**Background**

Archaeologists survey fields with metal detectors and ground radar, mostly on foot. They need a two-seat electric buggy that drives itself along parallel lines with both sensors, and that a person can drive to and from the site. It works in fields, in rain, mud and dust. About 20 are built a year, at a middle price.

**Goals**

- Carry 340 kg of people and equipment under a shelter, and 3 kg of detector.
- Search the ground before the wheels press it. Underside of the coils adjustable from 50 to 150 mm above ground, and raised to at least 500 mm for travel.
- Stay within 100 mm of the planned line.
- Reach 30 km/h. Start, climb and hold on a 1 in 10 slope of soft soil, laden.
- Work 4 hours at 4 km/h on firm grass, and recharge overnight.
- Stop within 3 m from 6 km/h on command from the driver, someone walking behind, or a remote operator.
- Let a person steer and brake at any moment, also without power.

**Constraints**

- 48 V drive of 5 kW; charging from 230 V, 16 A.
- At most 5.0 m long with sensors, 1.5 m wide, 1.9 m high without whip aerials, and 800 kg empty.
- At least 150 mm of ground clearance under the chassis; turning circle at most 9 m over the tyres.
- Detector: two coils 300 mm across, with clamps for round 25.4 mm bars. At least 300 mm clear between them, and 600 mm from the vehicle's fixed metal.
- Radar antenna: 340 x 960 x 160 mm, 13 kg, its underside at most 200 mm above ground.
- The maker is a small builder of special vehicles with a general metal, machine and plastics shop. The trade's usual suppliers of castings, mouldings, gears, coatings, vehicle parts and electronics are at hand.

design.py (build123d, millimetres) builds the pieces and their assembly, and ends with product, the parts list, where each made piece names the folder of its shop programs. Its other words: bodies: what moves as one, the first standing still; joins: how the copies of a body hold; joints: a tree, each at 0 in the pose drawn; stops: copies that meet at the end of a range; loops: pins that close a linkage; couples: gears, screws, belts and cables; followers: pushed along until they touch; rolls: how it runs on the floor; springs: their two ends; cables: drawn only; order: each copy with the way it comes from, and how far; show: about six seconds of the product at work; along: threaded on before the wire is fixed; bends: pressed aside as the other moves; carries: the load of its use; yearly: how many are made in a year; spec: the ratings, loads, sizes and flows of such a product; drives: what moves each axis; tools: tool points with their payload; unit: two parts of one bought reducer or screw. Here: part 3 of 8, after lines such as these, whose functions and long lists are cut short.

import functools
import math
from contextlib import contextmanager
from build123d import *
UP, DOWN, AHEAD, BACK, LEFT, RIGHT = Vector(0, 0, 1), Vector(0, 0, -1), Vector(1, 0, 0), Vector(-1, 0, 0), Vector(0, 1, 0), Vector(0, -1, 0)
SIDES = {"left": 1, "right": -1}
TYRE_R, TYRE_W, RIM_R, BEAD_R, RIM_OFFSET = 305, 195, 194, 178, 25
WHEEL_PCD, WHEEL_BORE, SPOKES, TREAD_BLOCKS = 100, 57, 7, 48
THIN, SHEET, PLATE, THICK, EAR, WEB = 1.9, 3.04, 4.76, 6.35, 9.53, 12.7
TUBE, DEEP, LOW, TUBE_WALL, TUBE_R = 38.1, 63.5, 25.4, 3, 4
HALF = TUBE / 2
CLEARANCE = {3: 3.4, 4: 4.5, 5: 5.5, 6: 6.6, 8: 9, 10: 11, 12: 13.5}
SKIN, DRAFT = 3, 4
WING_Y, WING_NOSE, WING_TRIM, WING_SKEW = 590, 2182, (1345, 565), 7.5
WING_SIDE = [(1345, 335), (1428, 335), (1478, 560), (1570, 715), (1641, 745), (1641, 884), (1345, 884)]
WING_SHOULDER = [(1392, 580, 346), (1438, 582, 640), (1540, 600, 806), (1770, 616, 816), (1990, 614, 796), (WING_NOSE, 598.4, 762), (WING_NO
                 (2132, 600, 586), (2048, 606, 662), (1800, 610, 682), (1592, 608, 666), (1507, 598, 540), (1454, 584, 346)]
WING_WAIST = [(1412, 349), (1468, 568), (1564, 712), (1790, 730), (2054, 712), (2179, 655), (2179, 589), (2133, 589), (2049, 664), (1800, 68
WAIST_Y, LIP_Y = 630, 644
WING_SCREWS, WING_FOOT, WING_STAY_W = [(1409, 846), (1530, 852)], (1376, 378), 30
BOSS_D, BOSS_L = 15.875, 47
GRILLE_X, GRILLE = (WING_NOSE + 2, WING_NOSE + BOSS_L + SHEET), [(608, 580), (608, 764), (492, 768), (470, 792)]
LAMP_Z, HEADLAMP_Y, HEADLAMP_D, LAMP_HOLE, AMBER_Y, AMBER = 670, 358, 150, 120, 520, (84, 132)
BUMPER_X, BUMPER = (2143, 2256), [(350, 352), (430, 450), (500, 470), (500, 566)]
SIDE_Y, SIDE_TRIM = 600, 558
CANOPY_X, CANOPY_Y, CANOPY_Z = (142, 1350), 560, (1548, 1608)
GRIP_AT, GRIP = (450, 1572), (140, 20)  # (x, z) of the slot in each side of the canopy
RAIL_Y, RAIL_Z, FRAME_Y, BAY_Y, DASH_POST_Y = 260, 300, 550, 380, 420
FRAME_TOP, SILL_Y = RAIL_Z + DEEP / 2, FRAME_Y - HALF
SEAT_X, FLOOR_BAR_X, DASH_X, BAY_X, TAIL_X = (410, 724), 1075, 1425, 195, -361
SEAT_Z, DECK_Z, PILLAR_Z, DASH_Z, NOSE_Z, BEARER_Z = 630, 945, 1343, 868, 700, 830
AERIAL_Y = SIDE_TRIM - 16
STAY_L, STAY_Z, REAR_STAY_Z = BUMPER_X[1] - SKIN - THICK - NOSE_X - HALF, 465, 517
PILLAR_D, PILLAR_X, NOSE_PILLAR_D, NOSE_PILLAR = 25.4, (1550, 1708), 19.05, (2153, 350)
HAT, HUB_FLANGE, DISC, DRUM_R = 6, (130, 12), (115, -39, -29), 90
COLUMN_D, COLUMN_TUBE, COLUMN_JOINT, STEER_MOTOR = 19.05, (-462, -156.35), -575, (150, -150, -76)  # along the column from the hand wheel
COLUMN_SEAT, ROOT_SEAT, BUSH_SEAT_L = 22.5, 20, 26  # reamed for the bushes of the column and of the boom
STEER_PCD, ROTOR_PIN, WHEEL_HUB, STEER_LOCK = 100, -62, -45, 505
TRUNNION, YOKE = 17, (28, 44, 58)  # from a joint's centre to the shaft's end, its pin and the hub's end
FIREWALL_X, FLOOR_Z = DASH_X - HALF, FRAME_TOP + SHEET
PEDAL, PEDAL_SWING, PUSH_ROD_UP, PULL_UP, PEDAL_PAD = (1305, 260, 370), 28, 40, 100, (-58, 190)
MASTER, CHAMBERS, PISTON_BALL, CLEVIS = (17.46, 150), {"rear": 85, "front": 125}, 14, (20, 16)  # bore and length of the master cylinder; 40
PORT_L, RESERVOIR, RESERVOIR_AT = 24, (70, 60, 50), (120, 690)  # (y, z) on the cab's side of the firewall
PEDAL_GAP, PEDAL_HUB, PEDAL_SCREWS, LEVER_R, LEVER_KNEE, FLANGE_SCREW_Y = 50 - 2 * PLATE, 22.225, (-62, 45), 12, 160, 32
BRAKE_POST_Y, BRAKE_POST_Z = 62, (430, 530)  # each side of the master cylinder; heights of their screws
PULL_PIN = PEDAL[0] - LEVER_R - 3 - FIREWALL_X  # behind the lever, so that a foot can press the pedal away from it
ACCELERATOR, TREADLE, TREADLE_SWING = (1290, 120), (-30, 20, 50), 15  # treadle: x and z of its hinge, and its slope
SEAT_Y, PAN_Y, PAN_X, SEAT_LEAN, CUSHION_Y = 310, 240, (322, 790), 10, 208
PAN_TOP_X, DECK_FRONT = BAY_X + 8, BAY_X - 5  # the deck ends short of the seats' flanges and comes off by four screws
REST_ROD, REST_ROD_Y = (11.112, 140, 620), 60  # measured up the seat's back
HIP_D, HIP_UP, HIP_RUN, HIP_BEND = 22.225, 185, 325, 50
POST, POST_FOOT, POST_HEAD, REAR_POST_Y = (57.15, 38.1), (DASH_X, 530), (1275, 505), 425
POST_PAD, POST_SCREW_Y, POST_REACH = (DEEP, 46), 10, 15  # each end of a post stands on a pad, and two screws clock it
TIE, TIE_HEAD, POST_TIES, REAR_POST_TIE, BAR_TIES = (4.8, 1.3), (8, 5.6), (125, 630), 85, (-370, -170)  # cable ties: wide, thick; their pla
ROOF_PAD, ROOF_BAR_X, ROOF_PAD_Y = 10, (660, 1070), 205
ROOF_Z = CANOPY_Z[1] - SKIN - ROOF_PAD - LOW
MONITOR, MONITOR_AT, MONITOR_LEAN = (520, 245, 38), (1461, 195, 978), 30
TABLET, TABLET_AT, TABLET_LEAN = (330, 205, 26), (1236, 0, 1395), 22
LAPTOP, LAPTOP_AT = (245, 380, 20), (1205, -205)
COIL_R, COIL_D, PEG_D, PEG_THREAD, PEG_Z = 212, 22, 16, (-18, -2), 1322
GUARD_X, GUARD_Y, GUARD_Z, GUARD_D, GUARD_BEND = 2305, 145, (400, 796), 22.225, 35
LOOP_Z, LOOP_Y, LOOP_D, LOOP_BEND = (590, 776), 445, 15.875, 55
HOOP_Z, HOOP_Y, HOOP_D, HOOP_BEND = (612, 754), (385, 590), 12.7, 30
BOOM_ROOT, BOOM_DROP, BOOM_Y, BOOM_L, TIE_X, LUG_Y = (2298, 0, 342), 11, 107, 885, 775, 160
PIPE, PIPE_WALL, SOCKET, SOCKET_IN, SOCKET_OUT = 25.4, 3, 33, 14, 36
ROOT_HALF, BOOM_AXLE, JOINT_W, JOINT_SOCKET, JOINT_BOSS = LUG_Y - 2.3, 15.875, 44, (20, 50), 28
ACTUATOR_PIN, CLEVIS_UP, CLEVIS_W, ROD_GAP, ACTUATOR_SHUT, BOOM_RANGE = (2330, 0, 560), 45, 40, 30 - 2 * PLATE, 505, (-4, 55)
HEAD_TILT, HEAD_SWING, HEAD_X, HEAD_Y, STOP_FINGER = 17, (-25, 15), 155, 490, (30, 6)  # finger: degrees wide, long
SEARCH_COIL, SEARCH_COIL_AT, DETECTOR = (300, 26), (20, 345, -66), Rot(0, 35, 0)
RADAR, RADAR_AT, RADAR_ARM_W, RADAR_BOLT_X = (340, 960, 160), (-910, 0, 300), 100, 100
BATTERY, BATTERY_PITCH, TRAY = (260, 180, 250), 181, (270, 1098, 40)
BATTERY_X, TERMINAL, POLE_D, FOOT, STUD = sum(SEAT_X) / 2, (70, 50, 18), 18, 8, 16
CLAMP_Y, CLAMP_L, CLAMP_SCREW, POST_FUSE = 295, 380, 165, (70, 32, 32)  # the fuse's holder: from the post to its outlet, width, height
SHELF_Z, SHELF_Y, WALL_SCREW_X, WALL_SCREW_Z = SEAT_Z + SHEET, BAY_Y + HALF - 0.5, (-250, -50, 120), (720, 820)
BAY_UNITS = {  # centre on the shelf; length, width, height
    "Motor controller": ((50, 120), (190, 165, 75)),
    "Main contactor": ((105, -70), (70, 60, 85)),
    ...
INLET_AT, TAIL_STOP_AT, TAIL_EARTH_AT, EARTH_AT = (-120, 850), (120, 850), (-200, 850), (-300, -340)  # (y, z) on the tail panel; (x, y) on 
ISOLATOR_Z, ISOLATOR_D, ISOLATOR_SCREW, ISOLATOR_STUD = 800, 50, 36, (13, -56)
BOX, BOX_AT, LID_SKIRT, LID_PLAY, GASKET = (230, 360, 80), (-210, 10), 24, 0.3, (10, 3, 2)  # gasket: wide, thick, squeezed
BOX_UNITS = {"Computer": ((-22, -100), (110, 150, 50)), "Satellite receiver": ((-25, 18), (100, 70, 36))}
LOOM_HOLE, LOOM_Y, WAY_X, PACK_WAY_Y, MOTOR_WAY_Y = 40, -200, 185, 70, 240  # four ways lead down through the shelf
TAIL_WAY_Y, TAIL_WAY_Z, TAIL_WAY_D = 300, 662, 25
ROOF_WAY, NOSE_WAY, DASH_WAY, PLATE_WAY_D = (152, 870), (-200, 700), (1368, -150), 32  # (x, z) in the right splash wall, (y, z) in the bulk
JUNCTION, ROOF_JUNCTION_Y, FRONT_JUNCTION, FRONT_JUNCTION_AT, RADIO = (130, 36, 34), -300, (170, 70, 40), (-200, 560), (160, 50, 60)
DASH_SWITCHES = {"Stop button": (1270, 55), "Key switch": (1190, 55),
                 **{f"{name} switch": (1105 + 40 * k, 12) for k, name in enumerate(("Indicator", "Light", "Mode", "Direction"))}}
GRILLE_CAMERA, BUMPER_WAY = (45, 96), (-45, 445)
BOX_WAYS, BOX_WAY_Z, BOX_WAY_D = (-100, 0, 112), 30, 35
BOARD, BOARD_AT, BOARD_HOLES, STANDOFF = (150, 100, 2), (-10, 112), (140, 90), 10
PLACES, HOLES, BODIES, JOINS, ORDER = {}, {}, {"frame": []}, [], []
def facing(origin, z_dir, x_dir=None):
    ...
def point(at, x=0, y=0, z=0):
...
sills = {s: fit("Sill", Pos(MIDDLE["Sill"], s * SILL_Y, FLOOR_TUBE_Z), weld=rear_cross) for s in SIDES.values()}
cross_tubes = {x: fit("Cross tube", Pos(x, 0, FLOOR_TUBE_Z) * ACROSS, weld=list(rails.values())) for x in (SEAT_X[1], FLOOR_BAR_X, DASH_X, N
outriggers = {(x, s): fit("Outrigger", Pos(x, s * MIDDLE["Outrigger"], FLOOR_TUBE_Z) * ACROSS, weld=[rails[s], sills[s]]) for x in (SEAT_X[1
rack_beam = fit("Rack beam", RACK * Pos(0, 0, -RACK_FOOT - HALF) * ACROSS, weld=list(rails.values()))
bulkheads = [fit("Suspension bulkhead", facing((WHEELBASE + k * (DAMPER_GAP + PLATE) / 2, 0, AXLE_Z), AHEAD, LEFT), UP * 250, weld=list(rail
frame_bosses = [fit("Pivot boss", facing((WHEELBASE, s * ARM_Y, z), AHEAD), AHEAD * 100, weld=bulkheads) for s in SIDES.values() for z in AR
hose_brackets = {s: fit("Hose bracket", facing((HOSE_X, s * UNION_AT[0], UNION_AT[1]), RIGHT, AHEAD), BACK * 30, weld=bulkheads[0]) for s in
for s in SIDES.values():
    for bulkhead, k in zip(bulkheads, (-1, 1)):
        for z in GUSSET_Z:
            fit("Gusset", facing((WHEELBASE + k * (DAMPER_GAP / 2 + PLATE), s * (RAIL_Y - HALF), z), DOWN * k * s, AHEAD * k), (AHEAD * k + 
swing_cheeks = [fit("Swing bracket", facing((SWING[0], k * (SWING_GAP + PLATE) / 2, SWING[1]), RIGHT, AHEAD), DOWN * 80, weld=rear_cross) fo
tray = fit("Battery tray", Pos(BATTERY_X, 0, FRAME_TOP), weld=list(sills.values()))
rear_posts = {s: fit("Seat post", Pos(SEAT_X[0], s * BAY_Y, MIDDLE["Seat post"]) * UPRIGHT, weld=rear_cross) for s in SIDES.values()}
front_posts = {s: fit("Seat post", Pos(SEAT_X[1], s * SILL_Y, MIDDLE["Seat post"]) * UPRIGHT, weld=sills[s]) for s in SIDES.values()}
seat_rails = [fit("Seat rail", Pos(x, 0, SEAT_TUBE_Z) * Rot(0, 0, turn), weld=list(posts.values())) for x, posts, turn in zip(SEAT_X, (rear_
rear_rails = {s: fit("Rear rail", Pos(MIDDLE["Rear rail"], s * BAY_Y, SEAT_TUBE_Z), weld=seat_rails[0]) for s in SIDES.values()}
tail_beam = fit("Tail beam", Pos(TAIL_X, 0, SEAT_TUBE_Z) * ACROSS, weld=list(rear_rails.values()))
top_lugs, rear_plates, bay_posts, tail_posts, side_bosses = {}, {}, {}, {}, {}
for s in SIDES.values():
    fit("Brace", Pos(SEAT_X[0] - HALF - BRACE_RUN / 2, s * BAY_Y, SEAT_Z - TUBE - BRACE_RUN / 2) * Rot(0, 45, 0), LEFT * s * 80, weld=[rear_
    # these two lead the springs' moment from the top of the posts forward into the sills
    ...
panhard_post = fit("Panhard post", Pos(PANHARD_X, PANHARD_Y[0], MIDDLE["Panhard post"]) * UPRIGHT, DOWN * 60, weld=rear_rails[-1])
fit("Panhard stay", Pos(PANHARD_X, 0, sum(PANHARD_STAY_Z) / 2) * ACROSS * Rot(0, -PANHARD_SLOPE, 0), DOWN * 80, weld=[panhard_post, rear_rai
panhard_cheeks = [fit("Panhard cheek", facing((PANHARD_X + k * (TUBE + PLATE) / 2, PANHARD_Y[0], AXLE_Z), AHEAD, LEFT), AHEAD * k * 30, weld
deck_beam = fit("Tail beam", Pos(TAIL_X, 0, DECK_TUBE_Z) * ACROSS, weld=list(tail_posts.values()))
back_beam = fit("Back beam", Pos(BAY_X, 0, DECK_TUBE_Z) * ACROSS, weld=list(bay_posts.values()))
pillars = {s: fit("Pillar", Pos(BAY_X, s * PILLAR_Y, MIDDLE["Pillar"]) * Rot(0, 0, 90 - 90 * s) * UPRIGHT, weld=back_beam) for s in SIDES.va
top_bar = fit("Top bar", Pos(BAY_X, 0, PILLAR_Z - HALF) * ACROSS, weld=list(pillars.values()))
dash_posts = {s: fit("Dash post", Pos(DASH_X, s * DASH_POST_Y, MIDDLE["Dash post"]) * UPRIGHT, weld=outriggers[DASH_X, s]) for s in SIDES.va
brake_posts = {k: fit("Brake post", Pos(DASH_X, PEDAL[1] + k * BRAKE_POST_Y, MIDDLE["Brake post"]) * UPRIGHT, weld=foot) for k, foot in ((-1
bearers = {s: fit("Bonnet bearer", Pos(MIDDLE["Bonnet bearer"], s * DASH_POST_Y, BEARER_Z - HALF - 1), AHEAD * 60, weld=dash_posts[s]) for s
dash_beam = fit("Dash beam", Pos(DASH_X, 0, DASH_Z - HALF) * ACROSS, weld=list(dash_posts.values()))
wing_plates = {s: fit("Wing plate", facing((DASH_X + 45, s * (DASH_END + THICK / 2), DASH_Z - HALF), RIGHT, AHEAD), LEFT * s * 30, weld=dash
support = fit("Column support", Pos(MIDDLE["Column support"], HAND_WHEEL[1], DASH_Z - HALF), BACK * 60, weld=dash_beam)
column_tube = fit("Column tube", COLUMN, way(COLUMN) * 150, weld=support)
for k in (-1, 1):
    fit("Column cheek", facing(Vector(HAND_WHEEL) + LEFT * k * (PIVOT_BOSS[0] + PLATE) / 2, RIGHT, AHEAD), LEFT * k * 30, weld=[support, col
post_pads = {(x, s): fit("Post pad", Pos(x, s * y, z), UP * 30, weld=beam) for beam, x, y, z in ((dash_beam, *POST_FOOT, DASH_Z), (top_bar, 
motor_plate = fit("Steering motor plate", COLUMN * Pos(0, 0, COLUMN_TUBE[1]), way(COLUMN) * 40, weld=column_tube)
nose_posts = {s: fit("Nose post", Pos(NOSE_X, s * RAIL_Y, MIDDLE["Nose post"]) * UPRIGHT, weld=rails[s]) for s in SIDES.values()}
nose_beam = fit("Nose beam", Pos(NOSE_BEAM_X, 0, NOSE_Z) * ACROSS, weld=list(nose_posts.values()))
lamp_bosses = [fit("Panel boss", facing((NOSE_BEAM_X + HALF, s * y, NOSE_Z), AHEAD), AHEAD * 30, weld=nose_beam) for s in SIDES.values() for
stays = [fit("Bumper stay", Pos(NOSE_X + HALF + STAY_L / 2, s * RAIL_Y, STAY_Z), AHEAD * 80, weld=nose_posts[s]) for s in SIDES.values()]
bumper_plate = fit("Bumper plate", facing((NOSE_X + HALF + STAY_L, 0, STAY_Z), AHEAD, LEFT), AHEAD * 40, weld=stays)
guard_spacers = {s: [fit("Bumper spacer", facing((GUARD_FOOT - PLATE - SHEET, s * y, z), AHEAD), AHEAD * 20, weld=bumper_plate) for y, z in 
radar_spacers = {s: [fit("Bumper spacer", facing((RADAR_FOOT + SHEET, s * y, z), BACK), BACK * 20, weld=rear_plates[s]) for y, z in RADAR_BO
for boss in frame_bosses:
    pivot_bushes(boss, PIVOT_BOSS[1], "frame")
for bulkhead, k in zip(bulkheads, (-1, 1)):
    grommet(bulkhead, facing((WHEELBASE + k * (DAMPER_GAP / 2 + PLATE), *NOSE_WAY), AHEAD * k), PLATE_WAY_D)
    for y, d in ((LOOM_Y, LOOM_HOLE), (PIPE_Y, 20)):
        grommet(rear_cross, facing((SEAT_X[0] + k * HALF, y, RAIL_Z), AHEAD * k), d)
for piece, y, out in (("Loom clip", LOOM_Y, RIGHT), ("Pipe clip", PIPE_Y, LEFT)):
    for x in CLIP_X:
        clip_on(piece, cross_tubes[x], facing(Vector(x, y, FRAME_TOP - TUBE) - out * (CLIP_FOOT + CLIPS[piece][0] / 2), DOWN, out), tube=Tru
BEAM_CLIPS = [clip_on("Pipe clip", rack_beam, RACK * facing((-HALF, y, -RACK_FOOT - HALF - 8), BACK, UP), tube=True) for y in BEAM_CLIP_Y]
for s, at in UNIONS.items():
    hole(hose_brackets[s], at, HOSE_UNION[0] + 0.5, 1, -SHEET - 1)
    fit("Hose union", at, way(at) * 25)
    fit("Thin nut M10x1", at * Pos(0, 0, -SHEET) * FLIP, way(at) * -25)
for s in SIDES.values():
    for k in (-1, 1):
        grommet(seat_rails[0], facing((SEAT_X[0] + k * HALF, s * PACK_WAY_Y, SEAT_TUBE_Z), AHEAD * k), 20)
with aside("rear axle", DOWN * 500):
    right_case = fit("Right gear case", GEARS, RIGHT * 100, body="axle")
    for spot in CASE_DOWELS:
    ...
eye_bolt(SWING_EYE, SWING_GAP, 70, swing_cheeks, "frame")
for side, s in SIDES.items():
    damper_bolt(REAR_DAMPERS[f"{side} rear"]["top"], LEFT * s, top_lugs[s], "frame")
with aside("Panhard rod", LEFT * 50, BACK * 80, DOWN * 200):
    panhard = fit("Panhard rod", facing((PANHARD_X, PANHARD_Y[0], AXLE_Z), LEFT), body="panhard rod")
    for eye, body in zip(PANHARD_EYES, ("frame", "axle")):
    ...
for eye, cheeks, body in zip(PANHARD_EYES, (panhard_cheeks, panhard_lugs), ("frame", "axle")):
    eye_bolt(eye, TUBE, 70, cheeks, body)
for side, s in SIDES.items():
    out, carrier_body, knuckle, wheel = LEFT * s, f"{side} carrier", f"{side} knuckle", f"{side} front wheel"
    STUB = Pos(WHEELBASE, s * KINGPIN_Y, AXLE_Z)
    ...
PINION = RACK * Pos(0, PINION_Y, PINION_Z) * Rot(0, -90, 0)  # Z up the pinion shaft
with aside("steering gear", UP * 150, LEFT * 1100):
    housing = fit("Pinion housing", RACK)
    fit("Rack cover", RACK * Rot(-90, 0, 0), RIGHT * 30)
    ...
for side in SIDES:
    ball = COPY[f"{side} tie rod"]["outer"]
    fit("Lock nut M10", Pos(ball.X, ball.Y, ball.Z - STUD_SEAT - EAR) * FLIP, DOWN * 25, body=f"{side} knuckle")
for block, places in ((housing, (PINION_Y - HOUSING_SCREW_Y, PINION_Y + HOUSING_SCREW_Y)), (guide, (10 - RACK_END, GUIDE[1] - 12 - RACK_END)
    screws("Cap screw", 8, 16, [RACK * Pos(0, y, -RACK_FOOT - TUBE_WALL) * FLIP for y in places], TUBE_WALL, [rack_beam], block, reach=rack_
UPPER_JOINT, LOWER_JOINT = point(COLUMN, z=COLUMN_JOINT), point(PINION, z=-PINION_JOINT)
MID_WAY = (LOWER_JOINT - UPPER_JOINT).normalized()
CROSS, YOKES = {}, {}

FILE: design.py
def cross_pin(yoke, shaft, body, z=YOKE[1]):
    at = where(yoke) * Pos(0, 0, z) * Rot(0, 90, 0)
    hole(shaft, at, 6, 15, -15)
    return fit("Spring pin", at, way(at) * 45, body=body, press=shaft)


with aside("jointed shaft", way(PINION) * 32, RIGHT * 40, AHEAD * 60 + RIGHT * 60, RIGHT * 200, BACK * 400, UP * 700):
    mid_shaft = fit("Intermediate shaft", facing(UPPER_JOINT, MID_WAY, way(PINION).cross(MID_WAY)), body="intermediate shaft")
    for name, centre, far, near, body in (("upper", UPPER_JOINT, way(COLUMN), MID_WAY, "steering column"), ("lower", LOWER_JOINT, -way(PINION), -MID_WAY, "steering pinion")):
        near_arm = far.cross(near).normalized()
        far_arm = far.cross(near_arm)
        CROSS[name] = dict(at=tuple(centre), near=tuple(near_arm), far=tuple(far_arm))
        inner_yoke, YOKES[name], _ = put([place("Joint yoke" if name == "upper" else "Slip yoke", facing(centre, near, near_arm), "intermediate shaft"), place("Joint yoke", facing(centre, far, far_arm), body),
                                          place("Joint cross", facing(centre, far, far_arm), f"{name} cross")], near * -80)
        if name == "upper":
            cross_pin(inner_yoke, mid_shaft, "intermediate shaft")
cross_pin(YOKES["lower"], pinion, "steering pinion")
for at in (COLUMN * Pos(0, 0, COLUMN_TUBE[0]) * FLIP, COLUMN * Pos(0, 0, COLUMN_TUBE[1])):
    hole(column_tube, at, COLUMN_SEAT, 0, -BUSH_SEAT_L)
    fit("Column bush", at, way(at) * 28, press=column_tube)
column = fit("Column shaft", COLUMN, way(COLUMN) * 400, body="steering column")
cross_pin(YOKES["upper"], column, "steering column")
steer_motor, steer_rotor = fit_unit({"Steering motor": "frame", "Steering rotor": "steering column"}, COLUMN, way(COLUMN) * 120)
screws("Cap screw", 6, 16, circle_of(COLUMN * Pos(0, 0, COLUMN_TUBE[1]) * FLIP, STEER_PCD, 4), THICK, [motor_plate], steer_motor, singly=True)
cross_pin(steer_rotor, column, "steering column", ROTOR_PIN)
hand_wheel = fit("Hand wheel", COLUMN, way(COLUMN) * 60, body="steering column")
screws("Button screw", 6, 16, circle_of(COLUMN * Pos(0, 0, WHEEL_HUB + 8), 50, 3, 0), 8, [hand_wheel], steer_rotor, body="steering column")

# ---- Floor, firewall, pedals, master cylinder and brake actuator


def feet_of(at, size):
    return [at * Pos(k * (size[0] / 2 + FOOT), 0, 3) for k in (-1, 1)]


def on_feet(piece, at, size, move, under=()):
    """A unit that is screwed to clinch nuts by a foot at each end."""
    unit = fit(piece, at, move)
    screws("Cap screw", 5, 12 if under else 10, feet_of(at, size), 3 + THIN * len(under), [unit, *under], singly=True, travel=move.length)
    return unit


STEP_X = (SEAT_X[1] + HALF + 6, WING_SIDE[0][0] - 8)
ACCELERATOR_SCREWS = [Pos(ACCELERATOR[0] - 20, ACCELERATOR[1] + k * 48, FLOOR_Z + 6) for k in (-1, 1)]
with aside("floor", UP * 10, LEFT * 1200):
    floor = fit("Floor", Pos(0, 0, FRAME_TOP))
    clinch(floor, 6, ACCELERATOR_SCREWS, 6, SHEET)
FRONT_HUB = facing((FIREWALL_X, *FRONT_JUNCTION_AT), AHEAD, LEFT)
RESERVOIR_FOOT = facing((FIREWALL_X - SHEET, *RESERVOIR_AT), BACK, RIGHT)
with aside("firewall", BACK * 350, LEFT * 1200):
    firewall = fit("Firewall", facing((FIREWALL_X, 0, FLOOR_Z), BACK, RIGHT))
    clinch(firewall, 5, feet_of(FRONT_HUB, FRONT_JUNCTION), 3, SHEET)
    clinch(firewall, 5, feet_of(RESERVOIR_FOOT, RESERVOIR), 3, SHEET)
for s in SIDES.values():
    tube_screws("Button screw", 6, [facing((FIREWALL_X - SHEET, s * DASH_POST_Y, z), BACK) for z in (380, 570, 760)], SHEET, [firewall], dash_posts[s])
    tube_screws("Button screw", 6, [facing((FIREWALL_X - SHEET, PEDAL[1] + s * BRAKE_POST_Y, z), BACK) for z in BRAKE_POST_Z], SHEET, [firewall], brake_posts[s])
for s in SIDES.values():
    step = fit("Sill step", Pos(sum(STEP_X) / 2, s * SILL_Y, FLOOR_Z) * Rot(0, 0, 90 - 90 * s), LEFT * s * 120)
    tube_screws("Button screw", 6, [where(step) * Pos(x, 0, SHEET) for x in (-250, 0, 250)], 2 * SHEET, [step, floor], sills[s])
fit("Floor mat", Pos(0, 0, FLOOR_Z), UP * 20, LEFT * 1200, glue=floor)
socket_holes(on_feet("Front junction box", FRONT_HUB, FRONT_JUNCTION, AHEAD * 80), [firewall], SHEET)
BRAKE_AXIS = facing((FIREWALL_X, PEDAL[1], PEDAL[2] + PUSH_ROD_UP), AHEAD, LEFT)
PULL_AXIS = facing((FIREWALL_X, PEDAL[1], PEDAL[2] + PULL_UP), AHEAD, LEFT)
pedal_bracket = fit("Pedal bracket", Pos(PEDAL), UP * 40, BACK * 100)
for x in PEDAL_SCREWS:
    bolt(8, 85, Pos(PEDAL[0] + x, PEDAL[1], FLOOR_Z + PLATE), PLATE + SHEET + DEEP, [pedal_bracket, floor, rails[1]], kind="Cap screw")
with aside("brake pedal", BACK * 8, UP * 30, BACK * 200):
    PEDAL_PLANE = facing(PEDAL, RIGHT, AHEAD)
    lever = fit("Pedal lever", PEDAL_PLANE, body="brake pedal")
    fit("Pedal hub", PEDAL_PLANE, RIGHT * 50, body="brake pedal", weld=lever)
    pedal_pad = fit("Pedal pad", Pos(PEDAL) * Pos(PEDAL_PAD[0] - LEVER_R - 2, 0, PEDAL_PAD[1]) * Rot(0, -90, 0), BACK * 30, body="brake pedal", weld=lever)
    foot_switch = fit("Foot switch", where(pedal_pad) * Pos(0, 0, PLATE), BACK * 30, body="brake pedal", glue=pedal_pad)
hinge_screw(10, 50, PEDAL_PLANE * Pos(0, 0, PEDAL_GAP / 2 + PLATE), [pedal_bracket], 0.2)
master, _, push_rod = fit_unit({"Master cylinder": "frame", "Brake piston": "brake piston", "Push rod": "push rod"}, BRAKE_AXIS, AHEAD * 155, LEFT * 420)
brake_actuator, brake_rod = fit_unit({"Brake actuator": "frame", "Brake actuator rod": "brake rod"}, PULL_AXIS, AHEAD * 170, LEFT * 420)
for at, unit in ((BRAKE_AXIS, master), (PULL_AXIS, brake_actuator)):
    hole(firewall, at, 30, 1, -SHEET - 1)
    screws("Cap screw", 6, 12, [at * Pos(k * FLANGE_SCREW_Y, 0, -SHEET) * FLIP for k in (-1, 1)], SHEET, [firewall], unit, singly=True)
PUSH_PIN = Vector(PEDAL) + UP * PUSH_ROD_UP
hinge_screw(6, CLEVIS[0], facing(PUSH_PIN + RIGHT * CLEVIS[0] / 2, RIGHT), [push_rod, lever], 0.1, "push rod")  # the rod is set to 1 of free play by its thread
hole(master, BRAKE_AXIS * Pos(0, 0, MASTER[1]), 10, 0, -11, 1)
fit("Brake switch", BRAKE_AXIS * Pos(0, 0, MASTER[1]), AHEAD * 20)
socket_holes(on_feet("Brake reservoir", RESERVOIR_FOOT, RESERVOIR, BACK * 80), [firewall], SHEET)
pull_pin = cross_pin(brake_rod, brake_rod, "brake rod", PULL_PIN)
accelerator, treadle = fit_unit({"Accelerator base": "frame", "Accelerator treadle": "accelerator"}, Pos(*ACCELERATOR, FLOOR_Z), UP * 30, BACK * 200)
screws("Cap screw", 6, 16, ACCELERATOR_SCREWS, 6, [accelerator])

# ---- Power and control bay
BOX_FLOOR = Pos(*BOX_AT, SHELF_Z + THIN)

with aside("shelf", UP * 20, BACK * 650):
    shelf = fit("Equipment shelf", Pos(0, 0, SEAT_Z))
    for centre, size in BAY_UNITS.values():
        clinch(shelf, 5, feet_of(Pos(*centre, SHELF_Z), size), 3, SHEET)
    for centre, size in BOX_UNITS.values():
        clinch(shelf, 5, feet_of(BOX_FLOOR * Pos(*centre), size), 3 + THIN, SHEET)
    EARTH = earth_stud(shelf, Pos(*EARTH_AT, SHELF_Z) * ACROSS, SHEET)
    for y in (LOOM_Y, -PACK_WAY_Y, PACK_WAY_Y, MOTOR_WAY_Y):
        grommet(shelf, Pos(WAY_X, y, SHELF_Z), LOOM_HOLE)
for s in SIDES.values():
    tube_screws("Button screw", 6, [Pos(x, s * BAY_Y, SHELF_Z) for x in (-315, 158)], SHEET, [shelf], rear_rails[s])
for piece, (centre, size) in BAY_UNITS.items():
    on_feet(piece, Pos(*centre, SHELF_Z), size, UP * 340)
LID_SCREWS = [[facing((BOX_AT[0] + x, BOX_AT[1] + s * (BOX[1] / 2 + LID_PLAY + THIN), SHELF_Z + BOX[2] - 12), LEFT * s) for x in (-80, 80)] for s in SIDES.values()]
with aside("control box", UP * 340):
    box = fit("Control box", Pos(*BOX_AT, SHELF_Z))
    clinch(box, 4, sum(LID_SCREWS, []), THIN + LID_PLAY, THIN)
    for y in BOX_WAYS:
        grommet(box, facing((BOX_AT[0] + BOX[0] / 2, BOX_AT[1] + y, SHELF_Z + BOX_WAY_Z), AHEAD), BOX_WAY_D)
    posts = [BOX_FLOOR * Pos(*BOARD_AT) * Pos(i * BOARD_HOLES[0] / 2, j * BOARD_HOLES[1] / 2) for i in (-1, 1) for j in (-1, 1)]
    for at in posts:
        hole(box, at, 4.2, 1, -THIN - 1)
        fit("Standoff", at * Pos(0, 0, -THIN), DOWN * 20, press=box)
    board = fit("Interface board", BOX_FLOOR * Pos(*BOARD_AT, STANDOFF - THIN), UP * 100)
    screws("Cap screw", 3, 6, [at * Pos(0, 0, STANDOFF - THIN + BOARD[2]) for at in posts], BOARD[2], [])
for piece, (centre, size) in BOX_UNITS.items():
    on_feet(piece, BOX_FLOOR * Pos(*centre), size, UP * 340, [box])
with aside("control box lid", UP * 260):
    lid = fit("Control box lid", Pos(*BOX_AT, SHELF_Z + BOX[2] + GASKET[2] + THIN) * FLIP)
    fit("Lid gasket", where(lid) * Pos(0, 0, THIN), DOWN * 40, glue=lid)
for spots in LID_SCREWS:
    screws("Button screw", 4, 8, spots, THIN, [lid])
for side, s in SIDES.items():  # their edges are closed with seam sealer
    y = s * (BAY_Y + HALF + THIN)
    with aside(f"{side} splash wall", LEFT * s * 260):
        wall = fit(f"{side.title()} splash wall", Pos(TAIL_X + HALF, s * (BAY_Y + HALF), SEAT_Z - TUBE))
        if s < 0:
            grommet(wall, facing((ROOF_WAY[0], y, ROOF_WAY[1]), RIGHT), BOX_WAY_D)
    tube_screws("Button screw", 6, [facing((x, y, SEAT_TUBE_Z), LEFT * s) for x in WALL_SCREW_X], THIN, [wall], rear_rails[s])
    tube_screws("Button screw", 6, [facing((BAY_X, y, z), LEFT * s) for z in WALL_SCREW_Z], THIN, [wall], bay_posts[s])
    tube_screws("Button screw", 6, [facing((TAIL_X + HALF + THIN, s * SILL_Y, z), AHEAD) for z in WALL_SCREW_Z], THIN, [wall], tail_posts[s])

# ---- Rear body, seats and hip rails
seat_box = fit("Seat box", Pos(SEAT_X[1] + HALF, 0, SEAT_Z), UP * 320, LEFT * 1200)
for s in SIDES.values():
    tube_screws("Button screw", 6, [facing((SEAT_X[1] + HALF + THIN, s * SILL_Y, 480), AHEAD)], THIN, [seat_box], front_posts[s])
ISOLATOR = facing((BAY_X + HALF + THIN, 0, ISOLATOR_Z), AHEAD, LEFT)  # its key is reached between the seats
with aside("back panel", AHEAD * 200):
    back_panel = fit("Back panel", facing((BAY_X + HALF, 0, SEAT_Z + THIN), AHEAD, LEFT))
    spots = [ISOLATOR * Pos(0, k * ISOLATOR_SCREW, 4) for k in (-1, 1)]
    clinch(back_panel, 5, spots, 4, THIN)
    hole(back_panel, ISOLATOR, ISOLATOR_D + 1, 1, -THIN - 1)
    screws("Cap screw", 5, 10, spots, 4, [fit("Isolator", ISOLATOR, AHEAD * 70)])
with aside("tail panel", BACK * 100):
    tail_panel = fit("Tail panel", facing((TAIL_X - HALF, 0, SEAT_Z - TUBE), BACK, RIGHT))
    for s in SIDES.values():
        at = facing((TAIL_X - HALF - THIN, s * 440, 790), BACK, RIGHT)
        spots = [at * Pos(0, k * 56, 12) for k in (-1, 1)]
        clinch(tail_panel, 4, spots, 12, THIN)
        lamp = fit("Tail lamp", at, BACK * 40)
        socket_holes(lamp, [tail_panel], THIN)
        screws("Cap screw", 4, 20, spots, 12, [lamp])
    tail_stop = panel_switch("Stop button", tail_panel, facing((TAIL_X - HALF - THIN, *TAIL_STOP_AT), BACK, RIGHT), THIN)  # for those who walk behind
    INLET = facing((TAIL_X - HALF - THIN, *INLET_AT), BACK, RIGHT)
    spots = [INLET * Pos(k * ISOLATOR_SCREW, 0, 4) for k in (-1, 1)]
    clinch(tail_panel, 5, spots, 4, THIN)
    hole(tail_panel, INLET, ISOLATOR_D + 1, 1, -THIN - 1)
    screws("Cap screw", 5, 10, spots, 4, [fit("Charging inlet", INLET, BACK * 70)])
    TAIL_EARTH = earth_stud(tail_panel, facing((TAIL_X - HALF, *TAIL_EARTH_AT), AHEAD, LEFT), THIN)
    grommet(tail_panel, facing((TAIL_X - HALF - THIN, -TAIL_WAY_Y, TAIL_WAY_Z), BACK), TAIL_WAY_D)
for side, s in SIDES.items():
    tube_screws("Button screw", 6, [facing((BAY_X + HALF + THIN, s * BAY_Y, z), AHEAD) for z in (680, 860)], THIN, [back_panel], bay_posts[s])
    tube_screws("Button screw", 6, [facing((TAIL_X - HALF - THIN, s * SILL_Y, z), BACK) for z in (680, 860)], THIN, [tail_panel], tail_posts[s])
    at = Pos(BAY_X, s * AERIAL_Y, PILLAR_Z)
    aerial = fit("Radio aerial", at)
    screws("Cap screw", 6, 16, [at * Pos(0, 0, -TUBE_WALL) * FLIP], TUBE_WALL, [top_bar], aerial, reach=top_bar)
RADIO_FOOT = Pos(BAY_X, 0, PILLAR_Z) * ACROSS
tube_screws("Cap screw", 5, feet_of(RADIO_FOOT, RADIO), 3, [fit("Radio", RADIO_FOOT, UP * 80)], top_bar, travel=80)
PAN_Z = SEAT_Z + THIN
for side, s in SIDES.items():
    PAN = Pos(PAN_X[0], s * SEAT_Y, PAN_Z + THIN)
    SEAT_BACK = PAN * Rot(0, 90 - SEAT_LEAN, 0) * Rot(0, 0, 180)  # X up the back, Z toward the sitter
    with aside(f"{side} seat", UP * 5, AHEAD * 45, LEFT * s * 600):
        pan = fit("Seat pan" if s > 0 else "Right seat pan", PAN)
        rods = [fit("Headrest rod", SEAT_BACK * Pos(0, k * REST_ROD_Y, REST_ROD[0] / 2), way(SEAT_BACK) * 30, weld=pan) for k in (-1, 1)]
        hip_rail = fit("Hip rail", SEAT_BACK * Pos(HIP_UP, -s * (PAN_Y - 14), 0), UP * 60, weld=pan)
        fit("Backrest", SEAT_BACK, way(SEAT_BACK) * 140, glue=pan)
        fit("Headrest", SEAT_BACK, way(SEAT_BACK) * 60, glue=rods)
    for rail, x, places in zip(seat_rails, SEAT_X, ((-1, 1), (s,))):
        tube_screws("Button screw", 6, [Pos(x, s * SEAT_Y + k * (PAN_Y - 13), PAN_Z + THIN) for k in places], 2 * THIN, [pan, seat_box], rail)
    tube_screws("Button screw", 6, [Pos(PAN_TOP_X, s * SEAT_Y + k * 170, DECK_Z + THIN) for k in (-1, 1)], THIN, [pan], back_beam)
for side, s in SIDES.items():
    panel = fit(f"{side.title()} rear side", SIDE_PLANE.location if s > 0 else facing((0, -SIDE_TRIM, 0), RIGHT, AHEAD), LEFT * s * 80)
    for boss in side_bosses[s]:
        screws("Flange screw", 6, 12, [where(boss) * Pos(0, 0, BOSS_L + SKIN)], SKIN, [panel], boss)
    tube_screws("Flange screw", 6, [facing((BAY_X, s * SIDE_Y, z), LEFT * s) for z in ((1000, PEG_Z) if s > 0 else (1000,))], SKIN, [panel], pillars[s])
    COPY[f"{side} rear side"] = panel
fit("Side bag", Pos(where(hip_rail).position), UP * 40, RIGHT * 150, snap=hip_rail)
PEG = facing((BAY_X, -SIDE_Y, PEG_Z), RIGHT, AHEAD)
hole(COPY["right rear side"], PEG, CLEARANCE[6], 0.5, -SKIN)
rivet_nuts(pillars[-1], 6, [PEG], SKIN, [COPY["right rear side"]])
peg = fit("Coil peg", PEG, RIGHT * 25)
cable_coil, _ = fit_unit({"Cable coil": "frame", "Plug pouch": "frame"}, PEG * Pos(0, (PEG_D + COIL_D) / 2 - COIL_R), UP * 25, RIGHT * 120)
JOINS.append([cable_coil, peg, "rests"])
rear_bumper = fit("Rear bumper", REAR_BUMPER_PLANE.location, BACK * 140)
radar_arms = {}
for s in SIDES.values():
    radar_arms[s] = fit("Radar arm", Pos(RADAR_FOOT, s * BAY_Y, REAR_STAY_Z), BACK * 60)
    for spacer in radar_spacers[s]:
        bumper_bolt(35, spacer, rear_bumper, EAR, [radar_arms[s], rear_plates[s]], (AHEAD * 150, DOWN * 300))
radar = fit("Ground radar", Pos(RADAR_AT), BACK * 400)
for s in SIDES.values():
    screws("Hex bolt", 10, 30, [Pos(RADAR_AT[0] + k * RADAR_BOLT_X, s * BAY_Y, RADAR_AT[2] + EAR) for k in (-1, 1)], EAR, [radar_arms[s]], radar)

# ---- Canopy posts, front body, dash and lamps
POST_LEAN = Vector(POST_HEAD[0] - POST_FOOT[0], POST_HEAD[1] - POST_FOOT[1], ROOF_Z - DASH_Z - 2 * THICK)
REAR_POST_L = ROOF_Z - PILLAR_Z - 2 * THICK


def post_screws(post, end, pad, tube):
    """From inside the tube, through its wall and the pad; the Z of the post's end points away from the post."""
    grip = THICK + TUBE_WALL
    screws("Cap screw", 8, 25, [end * Pos(0, k * POST_SCREW_Y, grip) for k in (-1, 1)], grip, [tube, pad], post, reach=tube, reach_d=POST_REACH)


def tie_round(piece, at, member):
    ORDER.append({"put": [place(piece, at, tie=member)], "in_place": "tied"})


canopy_posts = []
for side, s in SIDES.items():
    lean = Vector(POST_LEAN.X, s * POST_LEAN.Y, POST_LEAN.Z)
    front = fit(f"{side.title()} front post", facing((POST_FOOT[0], s * POST_FOOT[1], DASH_Z + THICK), lean, LEFT.cross(lean)))
    rear = fit("Rear post", Pos(BAY_X, s * REAR_POST_Y, PILLAR_Z + THICK))
    for post, beam, x in ((front, dash_beam, DASH_X), (rear, top_bar, BAY_X)):
        post_screws(post, Pos(where(post).position) * FLIP, post_pads[x, s], beam)
    canopy_posts += [(front, POST_HEAD[0], s * POST_HEAD[1]), (rear, BAY_X, s * REAR_POST_Y)]
    for post, up in [*((front, up) for up in POST_TIES), *([(rear, REAR_POST_TIE)] if s < 0 else [])]:
        tie_round("Post tie", where(post) * Pos(0, 0, up), post)
for y in BAR_TIES:
    tie_round("Bar tie", facing((BAY_X, y, PILLAR_Z - HALF), LEFT, UP), top_bar)
RIGHT_WING = facing(Vector(WING_TRIM[0], -WING_TRIM[1]), RIGHT.rotate(Axis.Z, WING_SKEW), AHEAD.rotate(Axis.Z, WING_SKEW))
corner = [Vector(x, -y, z) for x, y, z in (WING_SHOULDER[4], (WING_WAIST[4][0], WAIST_Y, WING_WAIST[4][1]), (WING_WAIST[5][0], WAIST_Y, WING_WAIST[5][1]))]
flank = (corner[1] - corner[0]).cross(corner[2] - corner[0]).normalized()
WING_CAMERA = facing(Plane(corner[0], z_dir=flank).intersect(Axis((2132, 0, 720), RIGHT)), flank, flank.cross(UP).normalized() * -1)
for side, s in SIDES.items():
    stay = fit("Wing stay", Pos(WING_FOOT[0], s * FRAME_Y, FLOOR_TUBE_Z) * Rot(0, 0, 90 * s), LEFT * s * 40)
    tube_screws("Button screw", 6, [where(stay) * facing((PLATE, 0, 0), AHEAD)], PLATE, [stay], sills[s])
    at = WING_PLANE.location if s > 0 else RIGHT_WING
    with aside(f"{side} wing", LEFT * s * 200):
        wing = fit(f"{side.title()} wing", at)
        if s < 0:
            camera, _ = fit_unit({"Bullet camera": "frame", "Bullet camera lens": "frame"}, WING_CAMERA, flank * 30)
            screws("Flange screw", 4, 10, [WING_CAMERA * Pos(k * 16, 0, -SKIN) * FLIP for k in (-1, 1)], SKIN, [], camera)
            socket_holes(camera, [wing], SKIN)
            for k in (-1, 1):
                hole(wing, WING_CAMERA * Pos(k * 16, 0), CLEARANCE[4], 1, -SKIN - 1)
    screws("Flange screw", 6, 10, [facing((x, s * WING_Y, z), LEFT * s) for x, z in WING_SCREWS], SKIN, [wing], wing_plates[s])
    screws("Flange screw", 6, 10, [facing((WING_FOOT[0], s * WING_Y, WING_FOOT[1]), LEFT * s)], SKIN, [wing], stay)
    tube_screws("Flange screw", 6, [facing((WING_NOSE, s * 510, NOSE_Z), AHEAD)], SKIN, [wing], nose_beam)
PILLAR_FOOT = BEARER_Z - 1
NOSE_PILLAR_L = crown(NOSE_PILLAR[0]) - SKIN / math.cos(math.radians(NOSE_SLOPE)) - NOSE_Z - HALF
for piece, plane, x in (("Bonnet", BONNET_PLANE, PILLAR_X[1]), ("Cowl", COWL_PLANE, PILLAR_X[0])):
    with aside(piece.lower(), UP * 200):
        panel = fit(piece, plane.location)
        feet = [(fit("Panel pillar", Pos(x, s * DASH_POST_Y, PILLAR_FOOT), DOWN * 40, glue=panel), bearers[s]) for s in SIDES.values()]
        if piece == "Bonnet":
            feet += [(fit("Nose pillar", Pos(NOSE_PILLAR[0], s * NOSE_PILLAR[1], NOSE_Z + HALF), DOWN * 40, glue=panel), nose_beam) for s in SIDES.values()]
    for foot, tube in feet:
        screws("Cap screw", 6, 16, [where(foot) * Pos(0, 0, -TUBE_WALL) * FLIP], TUBE_WALL, [tube], foot, reach=tube)
SCREEN = Pos(MONITOR_AT) * Rot(0, 90 + MONITOR_LEAN, 0) * Rot(0, 0, 90)  # on the monitor's back, Z away from the screen
STAND_SCREWS = [Pos(DASH_X + 12, MONITOR_AT[1] + k * 40, DASH_Z - TUBE_WALL) * FLIP for k in (-1, 1)]
with aside("monitor", UP * 300):
    stand = fit("Monitor stand", Pos(MONITOR_AT))
    clinch(stand, 6, STAND_SCREWS, TUBE_WALL, PLATE)
    monitor, _ = fit_unit({"Monitor": "frame", "Monitor screen": "frame"}, SCREEN, way(SCREEN) * -40)
    screws("Button screw", 4, 12, [SCREEN * Pos(i * 50, j * 50, PLATE) for i in (-1, 1) for j in (-1, 1)], PLATE, [stand], monitor)  # VESA 100
screws("Cap screw", 6, 12, STAND_SCREWS, TUBE_WALL, [dash_beam], reach=dash_beam, onward=(RIGHT * 200, AHEAD * 60, DOWN * 700))
DASH_TOP = DASH_Z + PLATE
with aside("dash plate", BACK * 150, UP * 300):
    dash_plate = fit("Dash plate", Pos(0, 0, DASH_Z))
    laptop, _ = fit_unit({"Laptop": "frame", "Laptop screen": "frame"}, Pos(*LAPTOP_AT, DASH_TOP), UP * 40)
    screws("Cap screw", 5, 12, [Pos(LAPTOP_AT[0], LAPTOP_AT[1] + k * 120, DASH_Z) * FLIP for k in (-1, 1)], PLATE, [dash_plate], laptop)
    switches = {piece: panel_switch(piece, dash_plate, Pos(*spot, DASH_TOP), PLATE) for piece, spot in DASH_SWITCHES.items()}
    grommet(dash_plate, Pos(*DASH_WAY, DASH_TOP), PLATE_WAY_D)
tube_screws("Button screw", 6, [Pos(DASH_X + 12, y, DASH_TOP) for y in (-370, -230, -100)], PLATE, [dash_plate], dash_beam)
FACE = facing((GRILLE_X[1], 0, LAMP_Z), AHEAD, LEFT)
LAMP_SCREWS = {s: (circle_of(FACE * Pos(s * HEADLAMP_Y, 0, 6), HEADLAMP_D - 14, 3, 90), [FACE * Pos(s * AMBER_Y, k * (AMBER[1] / 2 - 7), 6) for k in (-1, 1)]) for s in SIDES.values()}
with aside("grille", AHEAD * 80):
    lamp_panel = fit("Lamp panel", FACE * Pos(0, 0, -SKIN - SHEET))
    for s in SIDES.values():
        clinch(lamp_panel, 4, sum(LAMP_SCREWS[s], []), 6 + SKIN, SHEET)
    grille = fit("Grille", GRILLE_PLANE.location, AHEAD * 60)
    for s in SIDES.values():
        bezel, *_ = fit_unit({"Headlamp": "frame", "Headlamp lens": "frame", "Headlamp ring": "frame"}, FACE * Pos(s * HEADLAMP_Y, 0), AHEAD * 60)
        amber = fit("Amber lamp", FACE * Pos(s * AMBER_Y, 0), AHEAD * 50)
        socket_holes(amber, [grille, lamp_panel], SKIN + SHEET)
        for lamp, spots in zip((bezel, amber), LAMP_SCREWS[s]):
            screws("Cap screw", 4, 16, spots, 6 + SKIN, [lamp, grille])
    at = FACE * Pos(GRILLE_CAMERA)
    camera = fit("Grille camera", at, AHEAD * 40)
    screws("Button screw", 4, 12, [at * Pos(k * 12, 0, -SKIN - SHEET) * FLIP for k in (-1, 1)], SKIN + SHEET, [grille, lamp_panel], camera)
    socket_holes(camera, [grille, lamp_panel], SKIN + SHEET)
for boss in lamp_bosses:
    screws("Flange screw", 6, 16, [where(boss) * Pos(0, 0, BOSS_L + SHEET + SKIN)], SHEET + SKIN, [grille, lamp_panel], boss)
bumper = fit("Front bumper", BUMPER_PLANE.location, AHEAD * 140)
grommet(bumper, facing((BUMPER_X[1], *BUMPER_WAY), AHEAD), 20)

# ---- Roof frame, canopy and what it carries
with aside("roof frame", UP * 100):
    roof_bars = {POST_HEAD[0]: fit("Roof front bar", Pos(POST_HEAD[0], 0, ROOF_Z + LOW / 2) * ACROSS), BAY_X: fit("Roof rear bar", Pos(BAY_X, 0, ROOF_Z + LOW / 2) * ACROSS)}
    side_bars = {s: fit("Roof side bar", Pos(MIDDLE["Roof side bar"], s * REAR_POST_Y, ROOF_Z + LOW / 2), weld=list(roof_bars.values())) for s in SIDES.values()}
    cross_bars = {x: fit("Roof cross bar", Pos(x, 0, ROOF_Z + LOW / 2) * ACROSS, weld=list(side_bars.values())) for x in ROOF_BAR_X}
    head_pads = [fit("Roof post pad", Pos(x, y, ROOF_Z - THICK), DOWN * 30, weld=roof_bars[x]) for _, x, y in canopy_posts]
for (post, x, y), pad in zip(canopy_posts, head_pads):
    post_screws(post, Pos(x, y, ROOF_Z - THICK), pad, roof_bars[x])
ROOF_HUB = facing((BAY_X, ROOF_JUNCTION_Y, ROOF_Z), DOWN, LEFT)
tube_screws("Cap screw", 5, feet_of(ROOF_HUB, JUNCTION), 3, [fit("Junction box", ROOF_HUB, DOWN * 60)], roof_bars[BAY_X], travel=60)
TABLET_BACK = Pos(TABLET_AT) * Rot(0, 90 - TABLET_LEAN, 0) * Rot(0, 0, 90)
with aside("tablet", DOWN * 60, BACK * 200):
    tablet, _ = fit_unit({"Tablet": "frame", "Tablet screen": "frame"}, TABLET_BACK, UP * 50)
    hanger = fit("Tablet hanger", Pos(TABLET_AT), way(TABLET_BACK) * 40)
    screws("Button screw", 4, 12, [TABLET_BACK * Pos(i * 19, j * 19, PLATE) for i in (-1, 1) for j in (-1, 1)], PLATE, [hanger], tablet)
tube_screws("Button screw", 6, [Pos(POST_HEAD[0] + 14, k * 18, ROOF_Z - PLATE) * FLIP for k in (-1, 1)], PLATE, [hanger], roof_bars[POST_HEAD[0]])
PAD_PLACES = [(side_bars[s], x, s * REAR_POST_Y) for s in SIDES.values() for x in (280, 730, 1180)] + [(bar, x, s * ROOF_PAD_Y) for x, bar in cross_bars.items() for s in SIDES.values()]
pads = [(fit("Roof pad", Pos(x, y, ROOF_Z + LOW), UP * 20), bar) for bar, x, y in PAD_PLACES]
ROOF_UNITS = [  # pieces, place, half the distance between their two screws
    (["Light bar", "Light bar lens"], Pos(740, 0) * ACROSS, 250), (["Twin camera", "Twin camera lenses"], Pos(1000, -205) * ACROSS, 80), (["Satellite antenna"], Pos(1140, 70), 30),
    (["Whip aerial"], Pos(490, 0), 16), (["Beacon"], Pos(1215, 470), 16), (["Bullet camera", "Bullet camera lens"], Pos(1222, 200), 16)]
ROOF_COPIES = {}
with aside("canopy", UP * 120):
    canopy = fit("Canopy", CANOPY_PLANE.location)
    for s in SIDES.values():
        for k in (-1, 1):
            hole(canopy, facing((GRIP_AT[0] + k * (GRIP[0] - GRIP[1]) / 2, s * CANOPY_Y, GRIP_AT[1]), LEFT * s), GRIP[1], 2, -12)
    for parts, spot, half in ROOF_UNITS:
        at = Pos(0, 0, CANOPY_Z[1]) * spot
        unit = fit_unit(dict.fromkeys(parts, "frame"), at, UP * 40)[0]
        screws("Flange screw", *((6, 16) if half > 200 else (4, 10)), [at * Pos(k * half, 0, -SKIN) * FLIP for k in (-1, 1)], SKIN, [canopy], unit)
        socket_holes(unit, [canopy], SKIN)
        ROOF_COPIES[parts[0]] = unit
JOINS.append(["Light bar lens-1", "Light bar-1", "glue"])  # sealed in by its maker
for pad, bar in pads:
    tube_screws("Flange screw", 6, [where(pad) * Pos(0, 0, ROOF_PAD + SKIN)], ROOF_PAD + SKIN, [canopy, pad], bar)

# ---- Guard: TIG welded stainless tube
with aside("guard", AHEAD * 120):
    guard_plates, boom_lugs, uprights = {}, {}, {}
    for s in SIDES.values():
        guard_plates[s] = fit("Guard plate", facing((GUARD_FOOT - PLATE / 2, s * GUARD_Y, STAY_Z), AHEAD * s, LEFT * s))
        uprights[s] = fit("Guard upright", Pos(GUARD_X, s * GUARD_Y, GUARD_Z[0]), AHEAD * 40, weld=guard_plates[s])
        fit("Guard cap", Pos(GUARD_X, s * GUARD_Y, GUARD_Z[1]), UP * 20, weld=uprights[s])
        fit("Guard web", facing((GUARD_FOOT, s * GUARD_Y, STAY_Z + 55), RIGHT, AHEAD), LEFT * s * 50, weld=[guard_plates[s], uprights[s]])
        boom_lugs[s] = fit("Boom lug", facing((BOOM_ROOT[0], s * (LUG_Y + PLATE / 2), BOOM_ROOT[2]), RIGHT, AHEAD), LEFT * s * 30, weld=guard_plates[s])
    actuator_lugs = []
    for s in SIDES.values():
        loop = fit("Guard loop", Pos(GUARD_X, 0, sum(LOOP_Z) / 2) * Rot(90 - 90 * s, 0, 0), LEFT * s * 170, weld=uprights[s])
        for z in LOOP_Z:
            hole(uprights[s], facing((GUARD_X, s * GUARD_Y, z), LEFT), 16, 15, -15)
        fit("Lamp hoop", Pos(GUARD_X - (LOOP_D + HOOP_D) / 2, 0, sum(HOOP_Z) / 2) * Rot(90 - 90 * s, 0, 0), BACK * 20, weld=loop)
        actuator_lugs.append(fit("Actuator lug", facing((ACTUATOR_PIN[0], s * (ROD_GAP + PLATE) / 2, ACTUATOR_PIN[2]), RIGHT, AHEAD), DOWN * 40, weld=loop))
    JOINS.append(["Guard loop-1", "Guard loop-2", "weld"])
for s in SIDES.values():
    for spacer in guard_spacers[s]:
        bumper_bolt(30, spacer, bumper, PLATE, [guard_plates[s], bumper_plate], (BACK * 170, DOWN * 350))

# ---- Boom and sensor head: solvent-welded pipe
with aside("boom", AHEAD * 120):
    root = fit("Root pipe", BOOM * Rot(-90, 0, 0), body="boom")
    root_tees = {s: fit("Pipe tee", BOOM * Pos(0, s * BOOM_Y) * Rot(-90, 0, 0), LEFT * s * 90, body="boom", glue=root) for s in SIDES.values()}
    boom_pipes = {s: fit("Boom pipe", BOOM * Pos(0, s * BOOM_Y) * Rot(0, 90, 0), way(BOOM, 1, 0, 0) * 40, body="boom", glue=root_tees[s]) for s in SIDES.values()}
    with aside("cross tie", way(BOOM, 1, 0, 0) * 150):
        tie = fit("Tie pipe", BOOM * Pos(TIE_X, 0) * Rot(-90, 0, 0), body="boom")
        clevis = fit("Actuator clevis", BOOM * Pos(TIE_X, 0), LEFT * 130, body="boom", glue=tie)
        for s in SIDES.values():
            fit("Pipe tee", BOOM * Pos(TIE_X, s * BOOM_Y) * facing((0, 0, 0), AHEAD, RIGHT * s), LEFT * s * 40, body="boom", glue=[tie, boom_pipes[s]])
    head_joints = {s: fit("Head joint", BOOM * Pos(BOOM_L, s * BOOM_Y), way(BOOM, 1, 0, 0) * 50, body="boom", glue=boom_pipes[s]) for s in SIDES.values()}
    for s in SIDES.values():
        at = BOOM * facing((0, s * ROOT_HALF, 0), LEFT * s)
        hole(root, at, ROOT_SEAT, 0, -BUSH_SEAT_L)
        fit("Boom bush", at, LEFT * s * 35, body="boom", press=root)
    boom_axle = fit("Boom axle", facing(BOOM_ROOT, LEFT), LEFT * 340)
    LEVEL = Pos(HEAD.position)
    detector, battery_case = fit_unit({"Detector box": "head", "Detector battery": "head"}, LEVEL, AHEAD * 200)
    JOINS.append([battery_case, detector, "glue"])
    centre_bar = fit("Head pipe", HEAD * Rot(-90, 0, 0), LEFT * 1000, body="head", clamp=detector)
    bars = [fit("Head pipe", HEAD * Pos(k * HEAD_X, 0) * Rot(-90, 0, 0), LEFT * 1000, body="head") for k in (-1, 1)]
    for side, s in SIDES.items():
        fit("Head collar", BOOM * facing((BOOM_L, s * (BOOM_Y + JOINT_W / 2 + 0.5), 0), LEFT * s, AHEAD), LEFT * s * 380, body="head", glue=centre_bar)
        COPY[f"{side} coil"] = fit("Search coil", LEVEL * Pos(0, s * SEARCH_COIL_AT[1]), LEFT * s * 320, body="head", clamp=centre_bar)
        with aside(f"{side} head end", LEFT * s * 40):
            end_pipe = fit("Head end pipe", HEAD * Pos(0, s * HEAD_Y) * Rot(0, 90, 0), body="head")
            fit("Pipe tee", HEAD * facing((0, s * HEAD_Y, 0), AHEAD, RIGHT * s), way(HEAD, 1, 0, 0) * 180, body="head", glue=[end_pipe, centre_bar])
            for k, bar in zip((-1, 1), bars):
                fit("Pipe elbow", HEAD * facing((k * HEAD_X, s * HEAD_Y, 0), BACK * k, RIGHT * s), way(HEAD, k, 0, 0) * 40, body="head", glue=[end_pipe, bar])
        at = where(head_joints[s]) * Pos(0, 0, PIPE / 2 + 20)
        hole(head_joints[s], at, 9, 0, -22)
        fit("Insert", where(head_joints[s]) * Pos(0, 0, JOINT_BOSS), way(at) * 20, body="boom", press=head_joints[s])
        COPY[f"{side} thumb screw"] = fit("Thumb screw", at, way(at) * 30, body="boom")
for s in SIDES.values():
    screws("Cap screw", 8, 20, [facing((BOOM_ROOT[0], s * (LUG_Y + PLATE), BOOM_ROOT[2]), LEFT * s)], PLATE, [boom_lugs[s]], boom_axle)
ROD_PIN = point(BOOM, TIE_X, 0, CLEVIS_UP)
STRUT = facing(ACTUATOR_PIN, ROD_PIN - Vector(ACTUATOR_PIN), (ROD_PIN - Vector(ACTUATOR_PIN)).cross(LEFT))
STRUT_L = (ROD_PIN - Vector(ACTUATOR_PIN)).length
actuator, _, actuator_rod = put([place("Boom actuator", STRUT, "boom actuator"), place("Boom actuator motor", STRUT, "boom actuator"),
                                 place("Boom actuator rod", STRUT * Pos(0, 0, STRUT_L - ACTUATOR_SHUT), "boom actuator rod")], AHEAD * 40, UP * 300)
hinge_screw(6, 30, facing(Vector(ACTUATOR_PIN) + LEFT * (ROD_GAP / 2 + PLATE), LEFT), actuator_lugs, 0.2)
hinge_screw(6, CLEVIS_W, facing(ROD_PIN + LEFT * CLEVIS_W / 2, LEFT), [clevis], 0.4, "boom")

# ---- Wheels
WHEELS = [f"{side} {end} wheel" for end in ("front", "rear") for side in SIDES]
for wheel in WHEELS:
    at = COPY[wheel]["at"]
    rim, COPY[wheel]["tyre"] = fit_unit({"Rim": wheel, "Tyre": wheel}, at, way(at) * 260)
    screws("Wheel bolt", 12, 30, circle_of(at * Pos(0, 0, RIM_OFFSET + 12), WHEEL_PCD, 4), 12 + HAT, [rim, COPY[wheel]["rotor"]], COPY[wheel]["hub"], body=wheel, pitch=1.5)
    fit("Centre cap", at, way(at) * 40, body=wheel, snap=rim)

# ---- Batteries, through their hatch, the end ones first
BATTERY_Z, THROUGH_HATCH, batteries = FRAME_TOP + THIN, (UP * 600, RIGHT * 1200), {}
for k in (0, 5, 1, 4, 2, 3):
    y = (k - 2.5) * BATTERY_PITCH
    slide = [RIGHT * math.copysign(60, y)] if k in (0, 5) else []
    batteries[k] = fit("Battery", Pos(BATTERY_X, y, BATTERY_Z) * Rot(0, 0, 180 * (k % 2)), *slide, *THROUGH_HATCH, rests=tray)
for rail, x, turn in zip(seat_rails, (SEAT_X[0] + HALF, SEAT_X[1] - HALF), (0, 180)):
    for s in SIDES.values():
        at = Pos(x, s * CLAMP_Y, BATTERY_Z + BATTERY[2]) * Rot(0, 0, turn)
        out, spots = (UP * 30, way(at, 1, 0, 0) * 90, *THROUGH_HATCH), [at * facing((TUBE_WALL, k * CLAMP_SCREW, 21), AHEAD) for k in (-1, 1)]
        clamp = fit("Battery clamp", at, way(at, 5, 0, 0), *out)
        rivet_nuts(rail, 6, spots, TUBE_WALL, [seat_box])
        # the wide holes let the clamp be set down on the batteries
        screws("Flange screw", 6, 20, spots, TUBE_WALL, [clamp], clear=8.5, onward=out)
main_fuse = fit("Main fuse", where(batteries[0]) * Pos(*TERMINAL[:2], BATTERY[2]), *THROUGH_HATCH, clamp=batteries[0])

# ---- The two covers for service: the deck over the fuses and the bay, and the lid over the batteries, which comes off without a tool
deck = fit("Load deck", Pos(0, 0, DECK_Z), UP * 3, BACK * 650)
tube_screws("Button screw", 6, [Pos(TAIL_X, y, DECK_Z + SHEET) for y in (-450, 0, 450)], SHEET, [deck], deck_beam)
tube_screws("Button screw", 6, [Pos(BAY_X, 0, DECK_Z + SHEET)], SHEET, [deck], back_beam)
with aside("battery lid", UP * 4, AHEAD * 330, UP * 40, RIGHT * 1200):
    battery_lid = fit("Battery lid", Pos(0, 0, PAN_Z))
    for s in SIDES.values():
        fit("Seat cushion", Pos(PAN_X[0], s * SEAT_Y, PAN_Z + SHEET), UP * 50, glue=battery_lid)
for rail, x in zip(seat_rails, SEAT_X):
    tube_screws("Knurled screw", 6, [Pos(x, 0, PAN_Z + SHEET)], SHEET + THIN, [battery_lid, seat_box], rail, travel=150)


# ======== Ways to build a piece from stock ========


def box_tube(piece, length, width=TUBE, height=TUBE, mitres=(0, 0)):
    """Along X, about its middle; a mitre leans an end by so many degrees, its top toward +X."""
    with BuildPart() as tube:
        with BuildSketch(Plane.YZ):
            RectangleRounded(width, height, TUBE_R)
            RectangleRounded(width - 2 * TUBE_WALL, height - 2 * TUBE_WALL, TUBE_R - TUBE_WALL, mode=Mode.SUBTRACT)
        extrude(amount=length / 2 + (height if any(mitres) else 0), both=True)
        for end, lean in zip((-1, 1), mitres if any(mitres) else ()):
            split(bisect_by=Plane((end * length / 2, 0, 0), z_dir=(AHEAD * -end).rotate(Axis.Y, lean)))
        hole_series(piece)
    return tube.part


def round_stock(piece, d, span, wall=0):
    """Bar or tube along Z."""
    with BuildPart() as stock:
        with BuildSketch(Plane.XY.offset(span[0])):
            Circle(d / 2)
            if wall:
                Circle(d / 2 - wall, mode=Mode.SUBTRACT)
        extrude(amount=span[1] - span[0])
        hole_series(piece)
    return stock.part


def plate(piece, shape, thickness, bores=(), centred=False):
    """Cut from sheet, standing on Z = 0 or centred on it; bores are (x, y, d)."""
    with BuildPart() as blank:
        extrude(shape, amount=thickness / 2 if centred else thickness, dir=UP, both=centred)
        if bores:
            add([rod((x, y, -thickness), (x, y, 2 * thickness), d) for x, y, d in bores], mode=Mode.SUBTRACT)
        hole_series(piece)
    return blank.part


def bracket(piece, points, thickness, span):
    """A strip that is folded in XZ and reaches over a span of Y."""
    with BuildPart() as strip:
        extrude(Plane.XZ.offset(-span[0]) * folded(points, thickness, bend_radius(thickness)), amount=span[1] - span[0], dir=LEFT)
        hole_series(piece)
    return strip.part
